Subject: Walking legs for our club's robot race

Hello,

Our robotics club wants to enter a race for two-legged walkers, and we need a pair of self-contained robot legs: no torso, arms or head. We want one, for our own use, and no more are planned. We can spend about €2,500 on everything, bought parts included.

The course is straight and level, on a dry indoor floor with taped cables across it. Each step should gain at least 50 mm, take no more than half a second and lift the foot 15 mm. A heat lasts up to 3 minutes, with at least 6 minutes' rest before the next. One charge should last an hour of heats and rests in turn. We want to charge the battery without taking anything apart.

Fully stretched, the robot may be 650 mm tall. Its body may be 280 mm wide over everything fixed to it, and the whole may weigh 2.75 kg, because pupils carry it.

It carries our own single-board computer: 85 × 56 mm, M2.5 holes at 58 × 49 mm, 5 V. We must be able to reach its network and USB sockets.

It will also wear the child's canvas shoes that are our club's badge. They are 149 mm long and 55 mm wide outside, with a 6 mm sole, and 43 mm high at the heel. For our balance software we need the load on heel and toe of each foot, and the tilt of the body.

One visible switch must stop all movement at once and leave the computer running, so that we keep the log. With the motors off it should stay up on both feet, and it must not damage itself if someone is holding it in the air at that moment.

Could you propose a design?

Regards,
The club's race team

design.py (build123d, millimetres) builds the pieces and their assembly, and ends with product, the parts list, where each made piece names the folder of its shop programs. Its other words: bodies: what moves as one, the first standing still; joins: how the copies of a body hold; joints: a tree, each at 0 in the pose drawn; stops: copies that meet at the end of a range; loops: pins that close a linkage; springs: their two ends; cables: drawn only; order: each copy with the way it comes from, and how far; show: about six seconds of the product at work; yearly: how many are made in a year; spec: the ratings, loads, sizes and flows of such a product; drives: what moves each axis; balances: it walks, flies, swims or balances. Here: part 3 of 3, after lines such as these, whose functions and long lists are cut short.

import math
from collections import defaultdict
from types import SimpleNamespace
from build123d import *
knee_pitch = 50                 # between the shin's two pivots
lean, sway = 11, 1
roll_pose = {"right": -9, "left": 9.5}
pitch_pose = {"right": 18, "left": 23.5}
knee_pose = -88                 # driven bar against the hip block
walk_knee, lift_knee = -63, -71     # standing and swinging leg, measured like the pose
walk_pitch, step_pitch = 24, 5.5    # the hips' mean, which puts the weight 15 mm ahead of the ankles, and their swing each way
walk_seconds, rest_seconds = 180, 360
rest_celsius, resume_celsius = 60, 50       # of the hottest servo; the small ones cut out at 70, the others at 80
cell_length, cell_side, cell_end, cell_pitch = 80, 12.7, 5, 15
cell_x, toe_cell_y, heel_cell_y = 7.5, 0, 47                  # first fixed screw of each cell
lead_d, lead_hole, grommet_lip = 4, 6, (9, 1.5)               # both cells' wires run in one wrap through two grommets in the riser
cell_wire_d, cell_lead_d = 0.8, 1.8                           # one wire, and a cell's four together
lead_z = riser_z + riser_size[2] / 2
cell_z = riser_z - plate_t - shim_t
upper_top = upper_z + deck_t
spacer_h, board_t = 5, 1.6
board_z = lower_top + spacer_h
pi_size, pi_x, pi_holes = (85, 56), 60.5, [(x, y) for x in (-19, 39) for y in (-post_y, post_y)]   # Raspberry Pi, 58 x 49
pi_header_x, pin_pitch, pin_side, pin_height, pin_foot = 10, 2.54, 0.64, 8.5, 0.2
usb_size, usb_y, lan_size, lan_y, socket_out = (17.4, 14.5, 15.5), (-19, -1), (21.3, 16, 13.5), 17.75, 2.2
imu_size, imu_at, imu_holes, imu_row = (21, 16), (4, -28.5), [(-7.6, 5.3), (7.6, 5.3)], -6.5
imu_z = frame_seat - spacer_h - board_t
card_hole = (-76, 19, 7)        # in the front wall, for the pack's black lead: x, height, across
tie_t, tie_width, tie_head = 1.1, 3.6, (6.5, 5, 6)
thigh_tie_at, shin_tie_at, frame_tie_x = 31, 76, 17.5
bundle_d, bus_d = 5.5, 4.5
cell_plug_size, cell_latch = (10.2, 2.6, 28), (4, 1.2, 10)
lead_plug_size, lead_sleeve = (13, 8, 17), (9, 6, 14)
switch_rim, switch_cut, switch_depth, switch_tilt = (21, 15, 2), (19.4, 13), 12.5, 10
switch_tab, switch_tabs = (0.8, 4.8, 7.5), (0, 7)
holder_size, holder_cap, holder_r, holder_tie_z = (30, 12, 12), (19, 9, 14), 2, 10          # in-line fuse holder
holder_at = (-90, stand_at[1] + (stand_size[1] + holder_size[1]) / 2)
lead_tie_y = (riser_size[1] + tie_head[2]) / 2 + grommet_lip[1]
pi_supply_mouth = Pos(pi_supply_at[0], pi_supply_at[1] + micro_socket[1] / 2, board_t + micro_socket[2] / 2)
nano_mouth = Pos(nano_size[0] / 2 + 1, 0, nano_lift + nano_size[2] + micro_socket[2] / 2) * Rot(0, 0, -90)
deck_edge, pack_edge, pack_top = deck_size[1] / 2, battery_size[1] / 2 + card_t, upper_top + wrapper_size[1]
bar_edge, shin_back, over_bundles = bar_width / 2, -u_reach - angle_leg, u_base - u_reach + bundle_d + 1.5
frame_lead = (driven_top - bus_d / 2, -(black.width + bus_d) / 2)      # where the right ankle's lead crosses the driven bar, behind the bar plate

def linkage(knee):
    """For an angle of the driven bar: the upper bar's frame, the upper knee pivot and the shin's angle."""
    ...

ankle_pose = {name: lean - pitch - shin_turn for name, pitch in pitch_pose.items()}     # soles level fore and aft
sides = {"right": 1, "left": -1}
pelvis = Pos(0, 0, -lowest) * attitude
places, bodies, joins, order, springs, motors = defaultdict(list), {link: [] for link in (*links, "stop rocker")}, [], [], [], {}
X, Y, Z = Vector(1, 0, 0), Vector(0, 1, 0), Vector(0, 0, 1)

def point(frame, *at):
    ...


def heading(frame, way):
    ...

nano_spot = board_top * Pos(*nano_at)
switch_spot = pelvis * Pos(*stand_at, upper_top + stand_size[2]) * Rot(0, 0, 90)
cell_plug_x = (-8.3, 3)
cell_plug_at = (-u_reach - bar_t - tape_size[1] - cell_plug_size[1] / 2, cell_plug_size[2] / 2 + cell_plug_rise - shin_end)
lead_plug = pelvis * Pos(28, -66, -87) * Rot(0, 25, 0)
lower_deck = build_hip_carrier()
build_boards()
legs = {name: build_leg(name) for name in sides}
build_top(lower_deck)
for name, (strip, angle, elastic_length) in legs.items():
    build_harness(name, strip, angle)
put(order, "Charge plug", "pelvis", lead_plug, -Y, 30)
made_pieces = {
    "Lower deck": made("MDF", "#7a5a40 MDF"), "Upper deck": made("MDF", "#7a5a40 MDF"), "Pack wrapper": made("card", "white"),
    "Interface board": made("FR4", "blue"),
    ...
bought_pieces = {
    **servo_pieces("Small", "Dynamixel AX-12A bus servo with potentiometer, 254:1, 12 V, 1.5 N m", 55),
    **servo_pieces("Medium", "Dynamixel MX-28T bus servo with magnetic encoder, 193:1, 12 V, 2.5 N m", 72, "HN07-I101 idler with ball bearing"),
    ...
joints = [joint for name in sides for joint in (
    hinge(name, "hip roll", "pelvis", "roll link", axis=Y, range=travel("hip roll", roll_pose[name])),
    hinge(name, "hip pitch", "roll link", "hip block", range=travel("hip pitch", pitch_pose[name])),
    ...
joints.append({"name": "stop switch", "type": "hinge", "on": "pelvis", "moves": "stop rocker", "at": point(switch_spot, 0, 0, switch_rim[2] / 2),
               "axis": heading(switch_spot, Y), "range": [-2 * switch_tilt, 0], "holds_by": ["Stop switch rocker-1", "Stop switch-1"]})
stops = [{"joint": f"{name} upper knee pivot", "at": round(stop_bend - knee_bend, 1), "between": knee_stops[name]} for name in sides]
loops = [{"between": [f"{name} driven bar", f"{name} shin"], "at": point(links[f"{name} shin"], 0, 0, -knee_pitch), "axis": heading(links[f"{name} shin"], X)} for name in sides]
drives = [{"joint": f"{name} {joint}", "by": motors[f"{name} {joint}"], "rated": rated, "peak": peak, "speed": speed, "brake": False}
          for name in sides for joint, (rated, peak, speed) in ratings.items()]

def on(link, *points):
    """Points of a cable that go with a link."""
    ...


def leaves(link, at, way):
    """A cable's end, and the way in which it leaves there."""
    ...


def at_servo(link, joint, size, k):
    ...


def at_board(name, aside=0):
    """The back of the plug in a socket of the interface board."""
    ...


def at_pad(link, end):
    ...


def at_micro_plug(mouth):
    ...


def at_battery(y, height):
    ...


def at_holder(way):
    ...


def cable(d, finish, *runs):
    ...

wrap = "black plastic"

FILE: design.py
# The wrapped sensor bundles cross behind the hips, and arch over the upper bars into the knees.
sensor_routes = {
    "right toe": (at_board("right toe") + on("pelvis", (-68, 55, 33), (-12, 58, 24), (36, 50, 30), (72, 36, 47), (99, 8, 47), (114, -24, 42), (101, -36, 32), (70, -41, 18), (38, -41, 5), (12, -46, -10),
                                                (-9, -50, -43), (-15, -64, -62), (17, -78, -68), (46, -78, -79)),
                  [(-1, -14, -18), (4, -8.5, -thigh_tie_at), (17, -7, -52), (23, -12, -85), (12, -19, -118)], 3),
    "right heel": (at_board("right heel") + on("pelvis", (-78, 60, 30), (-12, 62, 17), (38, 54, 23), (75, 39, 41), (100, 9, 41), (114, -24, 35), (102, -37, 25), (71, -42, 11), (38, -43, -3), (15, -50, -19),
                                                  (-3, -52, -46), (-8, -65, -72), (17, -76, -83), (40, -78, -90)),
                   [(-8, -13, -19), (-3, -8.5, -thigh_tie_at), (10, -7, -55), (16, -12, -88), (5, -19, -119)], -3),
    "left toe": (at_board("left toe") + on("pelvis", (-119, -5, 37), (-112, -30, 35), (-72, -38, 23), (-38, -36, 16), (-12, -36, 7), (1, -38.5, -7), (5, -35.5, -15.5), (8.5, -32, -25), (15, -34, -43), (30, -42, -66),
                                               (34, -50, -98), (10, -62, -114), (-18, -68, -101)),
                 [(8, -18, -12), (-4, -8.7, -thigh_tie_at), (-21, -11, -57), (-27, -23, -90), (-12, -18, -117)], -3),
    "left heel": (at_board("left heel") + on("pelvis", (-117, -20, 31), (-105, -37, 26), (-70, -41, 17), (-42, -36, 10), (-16, -37, 1), (-4.3, -37.8, -8), (-1.3, -35.5, -15.5), (2, -32, -25), (8, -33, -45), (23, -42, -68),
                                                 (25, -49, -93), (5, -57, -106), (-20, -60, -103)),
                  [(14, -14, -16), (3.5, -8.7, -thigh_tie_at), (-15, -10, -65), (-20, -20, -98), (-5, -18, -119)], 3)}
hip_feeds = {"right": [(-42, 43, 29), (-16, 44, 14), (10, 38, 5)], "left": [(-59, 42, 28), (-42, 38, 11), (-24, 30, 4)]}
knee_feeds = {"right": [(-46, 46, 27), (-18, 48, 10), (15, 46, -1), (40, 43, 1), (66, 35, 10), (90, 27, 4), (101, 24, -20), (99, 19, -57)],
              "left": [(-69, 43, 26), (-69, 37, 1), (-77, 27, -24), (-87, 19, -54)]}
hip_loops = {"right": [(38, 38, 2), (66, 30, 11), (90, 22, 5), (101, 19, -20), (100, 14, -55)],
             "left": [(-23, 30, -4), (-42, 35, -3), (-66, 31, -2), (-78, 22, -24), (-89, 14, -52)]}
# The ankle's bus lead, with the hip block, the driven bar and the shin. The right one is tied down before it loops out under the band,
# and comes back between the shin's brackets: it keeps 11 mm from the band over the knee's whole range.
knee_exits = {"right": [(3, -30, -60), (-4, -38, -78)], "left": [(5, -36, -66)]}
knee_loops = {"right": [(-7, 11, -31), (-3, 23, -22), (9, *frame_lead), (frame_tie_x, *frame_lead), (30, 21, -20), (49, 16, -32), (56, 15, -54), (46, 20, -86), (41, 15, -117)],
              "left": [(-9, 4, -36), (-19, 14, -70), (-10, 16, -104)]}
shin_entries = {"right": [(31, 2, -31), (19, -11, -33)], "left": [(-8, -3, -35)]}
# The cells' eight wires gather in one wrap below their plugs. Its loop is the ankle's slack, 60 mm or more over the whole range.
wrap_mouths, wrap_way = {"right": (-19, -38, -170), "left": (-7, -39, -172)}, (-3, -9, -1)
ankle_loops = {"right": [(-18, -47, -23), (-11, -70, -24), (3, -75, -26), (16, -66, -24), (17, -49, -27), (5, -33, -29), (2, -26, -32)],
               "left": [(-13, -37, -28), (-18, -62, -40), (-10, -75, -30), (-1, -68, -16), (3, -44, -19), (1, -33, -23), (0, -23, -34)]}
# behind the tie they part, each cell's to its fixed end
cell_wires = {"toe": [(4, 26, -39), (13, 29.5, -43), (15, 23, -54), (15, 14, -58), (16, -1, -56.5), (19, -17, -60), (11.5, -21, -58), (6, -16, -56)],
              "heel": [(0.5, 33.5, -42), (2.5, 54, -43.5), (-1, 61.5, -47.5), (-6.5, 60, -54)]}
cell_ends = {"toe": ((cell_x, toe_cell_y - cell_end), -Y), "heel": ((-cell_x, heel_cell_y + cell_end), Y)}
wire_colours = ("red rubber", "black rubber", "white rubber", "green rubber")
red_lead = [(-116, 21, 64), (-111, 36, 65), (-86, 34, 65), (-69, 38, 53), (-50, 52, 45), (-40, 48, 36)]
black_lead = [(-69, 37, 71), (-57, 45, 58), (-43, 54, 46), (-33, 49, 36)]

stop_leads = [[(-22, 8, 46), (-29, 6, 47.5), (-66, -3, 46.5), (-81, -3.5, 47), (-86, -4.5, 53)], [(-23.5, 10, 46), (-31.5, 9, 47), (-66.5, 0, 46.5), (-81, -0.5, 47), (-84.5, 0.5, 53.5)]]


def leg_cables(name):
    side = sides[name]
    hip, upper, driven, shin, foot = (f"{name} {link}" for link in ("hip block", "upper bar", "driven bar", "shin", "foot"))
    over_base = over_bundles - bundle_d / 2 - 0.3
    plug_y, plug_top, plug_end = cell_plug_at[0], cell_plug_at[1] + cell_plug_size[2] / 2, cell_plug_at[1] - cell_plug_size[2] / 2
    mouth, along = wrap_mouths[name], Vector(wrap_way).normalized()
    tied = (0, lead_tie_y + tie_head[2] / 2, lead_z)
    for cell, plug_x in zip(("toe", "heel"), cell_plug_x):
        start, arch, x = sensor_routes[f"{name} {cell}"]
        outer = x * side > 0
        yield cable(bundle_d, wrap, start, on(upper, *arch),
                    on(shin, (x * 1.6, over_base + 3, 16), (x, over_base, 0), (x, over_base, -12), (x, over_base, -knee_pitch), (x - side, over_base - 0.5, -shin_tie_at),
                       (-side * (20 - outer), -22 + 2 * outer, -94 - 9 * outer), (-side * (13 + 4 * outer), -36 + outer, -109 - 8 * outer)),
                    leaves(shin, (side * cell_plug_x[not outer], plug_y, plug_top), Z))
        for k, colour in enumerate(wire_colours):
            yield cable(cell_wire_d, colour, leaves(shin, (side * plug_x + (k - 1.5) * pin_pitch, plug_y, plug_end), -Z), leaves(shin, mouth, -along))
        end, way = cell_ends[cell]
        yield cable(cell_lead_d, wrap, leaves(foot, tied, Y), on(foot, *cell_wires[cell]), leaves(foot, (*end, cell_z - cell_side / 2), way))
    yield cable(lead_d, wrap, leaves(shin, mouth, along), on(foot, *ankle_loops[name], (0, -lead_tie_y, lead_z), (0, 0, lead_z)), leaves(foot, tied, -Y))
    yield cable(3, wrap, at_board(f"{name} leg", -2), on("pelvis", *hip_feeds[name]), at_servo("pelvis", f"{name} hip roll", "Medium", side < 0))
    yield cable(bus_d, wrap, at_servo("pelvis", f"{name} hip roll", "Medium", side > 0), on("pelvis", *hip_loops[name]), at_servo(hip, f"{name} hip pitch", "Small", 0))
    front, rear = (at_servo(hip, f"{name} knee", "Large", k) for k in (0, 1))
    yield cable(3.5, wrap, at_board(f"{name} leg", 2), on("pelvis", *knee_feeds[name]), on(hip, (side * 33, 27, -30), (5 + side * 10, 37, -48)), front)
    yield cable(3.5, wrap, front, on(hip, (-6, 31, -55), (-22, 22, -54), (-26, 0, -54), (-22, -22, -54), (-6, -31, -55)), rear)
    yield cable(bus_d, wrap, rear, on(hip, *knee_exits[name]), on(driven, *knee_loops[name]),
                on(shin, *shin_entries[name], (side * 9, over_base, -knee_pitch), (side * 8, over_base, -shin_tie_at), (side * 3, -13, -shin_tie_at - 18), (-17, -6, -112), (-30, -2, -136)),
                at_servo(shin, f"{name} ankle", "Medium", 0))


# Rails. Battery, 11.1 V (12.6 charged), 16 AWG, through the 15 A fuse in its red lead to the interface board: 3 A in the mean, and
#   Servo rail, 11.1 V: through two transistors, which conduct only while the stop switch is closed and the microcontroller arms
#     them. Either cuts all drives and leaves the computer on. Each leg's 10 A plug carries 8.4 A at stall, in two branches of the
#     three-wire bus (ground, supply, data), so that no servo plug carries over its 3 A:
#       hips, pin 2, 3 A slow fuse, 22 AWG: hip roll, then hip pitch; 1.4 + 1.5 = 2.9 A at stall.
#       knee and ankle, pin 3, 6 A slow fuse, 18 AWG: the lead runs past the knee servo and is spliced to both its plugs, 2.1 A each at
#         stall, and ends at the ankle, 1.4 A.
#       Both branches share the plug's pin 1, ground, and pin 4, data.
#     Each servo holds its own driver and position sensor, and has no holding brake. Whenever the rail is cut, a third transistor
#     ties it to ground through 0.47 Ohm, so that each motor brakes itself through its driver's diodes: a lifted leg then
#     straightens at less than half the speed, and meets its bumpers with 1.3 N m, or 2.1 if the pack was unplugged.
#   Logic rail, 11.1 V: behind the main switch at the board's front edge. With that off the servo rail is off too, and nothing draws.
#     Computer rail, 5.1 V, 3 A: from the board's converter, which the microcontroller turns off when the battery is low.
#     Sensor rail, 5 V: from the microcontroller's regulator, behind a 0.5 A resettable fuse and the red link, to the bus buffer,
#       the buzzer, the gyro and the bridges.
#   Charge lead, 2 A: behind a 2.6 A resettable fuse and ahead of both switches; the pack balances its own cells.
# Inputs. Each load cell has a four-wire bundle to its own amplifier on the board; the gyro is on I2C, by the two white
#   links and a shifter to 3.3 V; the microcontroller talks to the computer over USB, and reads each servo's temperature and
#   faults over the bus for its duty guard. There is no fan.
cables = [
    *leg_cables("right"), *leg_cables("left"),
    cable(3, "red rubber", at_battery(holder_at[1], holder_size[2] / 2), at_holder(1)),
    cable(3, "red rubber", at_holder(-1), on("pelvis", *red_lead), at_board("battery", 2.5)),
    cable(3, "black rubber", at_battery(6, card_hole[1]), on("pelvis", (card_hole[0], pack_edge, upper_top + card_hole[1]), *black_lead), at_board("battery", -2.5)),
    cable(2, wrap, at_board("computer"), on("pelvis", (0, 1, 48.5), (10, 27, 48), (34, 38, 42), (62, 50, 36), (82, 55, 34)),
          at_micro_plug(pelvis * Pos(pi_x, 0, board_z) * pi_supply_mouth)),
    *[cable(1.3, "red plastic", at_board("stop", 1 - 2 * k), on("pelvis", *stop_leads[k]),
            [("pelvis", point(switch_spot, x, 0, -switch_depth - switch_tab[2]), heading(pelvis, -Z))]) for k, x in enumerate(switch_tabs)],
    cable(2.5, "grey plastic", leaves("pelvis", (pi_x - pi_size[0] / 2 - socket_out - 13, usb_y[0], board_z + board_t + 12), -X),
          on("pelvis", (-19, -21, 42)), at_micro_plug(nano_spot * nano_mouth)),
    cable(1.5, "red plastic", at_pad("supply", 0), on("pelvis", (-57, -12, 42), (-61, -23, 47), (-68, -27, 49.5), (-78, -22, 46)), at_pad("supply", 1)),
    *[cable(1.2, "white plastic", at_pad(link, 0), on("pelvis", (-73 + 3 * k, -11, 39.5), (-72 + 3 * k, -24, 39.5), (-58, -28 - k, 38 + k), (-38, -26 - k, 39)), at_pad(link, 1))
      for k, link in enumerate(("SCL", "SDA"))],
    *[cable(1.2, colour, leaves("pelvis", (imu_at[0] - (3.5 - k) * pin_pitch, imu_at[1] + imu_row, imu_z + board_t + pin_pitch + 14), Z),
            on("pelvis", (-3 + 2 * k, -27, 48.5), (-9 + 2 * k, -18, 48.5)), at_board("gyro", 2 * k - 3))
      for k, colour in enumerate(("blue plastic", "#2aa0c8 plastic", "green plastic", "white plastic"))],
    *[cable(1.8, colour, at_board("charge", 2.5 * k - 1.25), on("pelvis", (11 + 2 * k, -46, 24), (19 + 3 * k, -51, 0), (34 + 3 * k, -58, -34), (38 + 2 * k, -64, -58)),
            [("pelvis", point(lead_plug, 4 * k - 2, 0, lead_sleeve[2]), heading(lead_plug, Z))]) for k, colour in enumerate(("grey plastic", wrap))],
]


def pose(name, outward, pitch, knee):
    """A leg's joints: so far outward from plumb, pitch and knee measured like the pose, the sole level fore and aft."""
    roll, ankle = -sides[name] * outward - sway, lean - pitch - linkage(knee)[2]
    return {f"{name} hip roll": round(roll - roll_pose[name], 1), f"{name} hip pitch": round(pitch - pitch_pose[name], 1),
            f"{name} knee": knee - knee_pose, f"{name} ankle": round(ankle - ankle_pose[name], 1)}


def stride(swing, stance):
    """A step of 60 mm in 0.4 s. Without ankle roll the robot can't stand on one leg, so it rocks: its weight comes to 18 mm
    from the flat standing sole while the other leg folds and passes close by, and then falls onto that one."""
    return [{"move": pose(swing, -1.5, walk_pitch, lift_knee) | pose(stance, 0, walk_pitch, walk_knee), "seconds": 0.2},
            {"move": pose(swing, 2, walk_pitch + step_pitch, walk_knee) | pose(stance, 2, walk_pitch - step_pitch, walk_knee), "seconds": 0.2}]


def stand(pitch, knee, seconds):
    return {"move": pose("right", 2, pitch, knee) | pose("left", 2, pitch, knee), "seconds": seconds}


product = {
    "name": "Bipedal walking robot legs",
    "yearly": 1,
    "pieces": {**{piece: {"folder": piece.lower().replace(" ", "_").replace("-", "_"), **data} for piece, data in made_pieces.items()}, **bought_pieces},
    "bodies": bodies, "joins": joins, "joints": joints, "stops": stops, "loops": loops, "drives": drives, "springs": springs, "cables": cables, "order": order,
    "balances": True,
    "show": [stand(walk_pitch, knee_pose, 0.5), stand(walk_pitch, walk_knee, 0.5), *(stride("right", "left") + stride("left", "right")) * 4,
             stand(walk_pitch, walk_knee, 0.3), stand(26, -109, 1.1), {"move": {joint["name"]: 0 for joint in joints if "range" in joint}, "seconds": 0.6}],
    "spec": {"grams": 2100, "volts": 11.1, "watts": 35, "run_hours": 1,
             "duty": {"walk_seconds": walk_seconds, "rest_seconds": rest_seconds, "rest_celsius": rest_celsius, "resume_celsius": resume_celsius}},
}
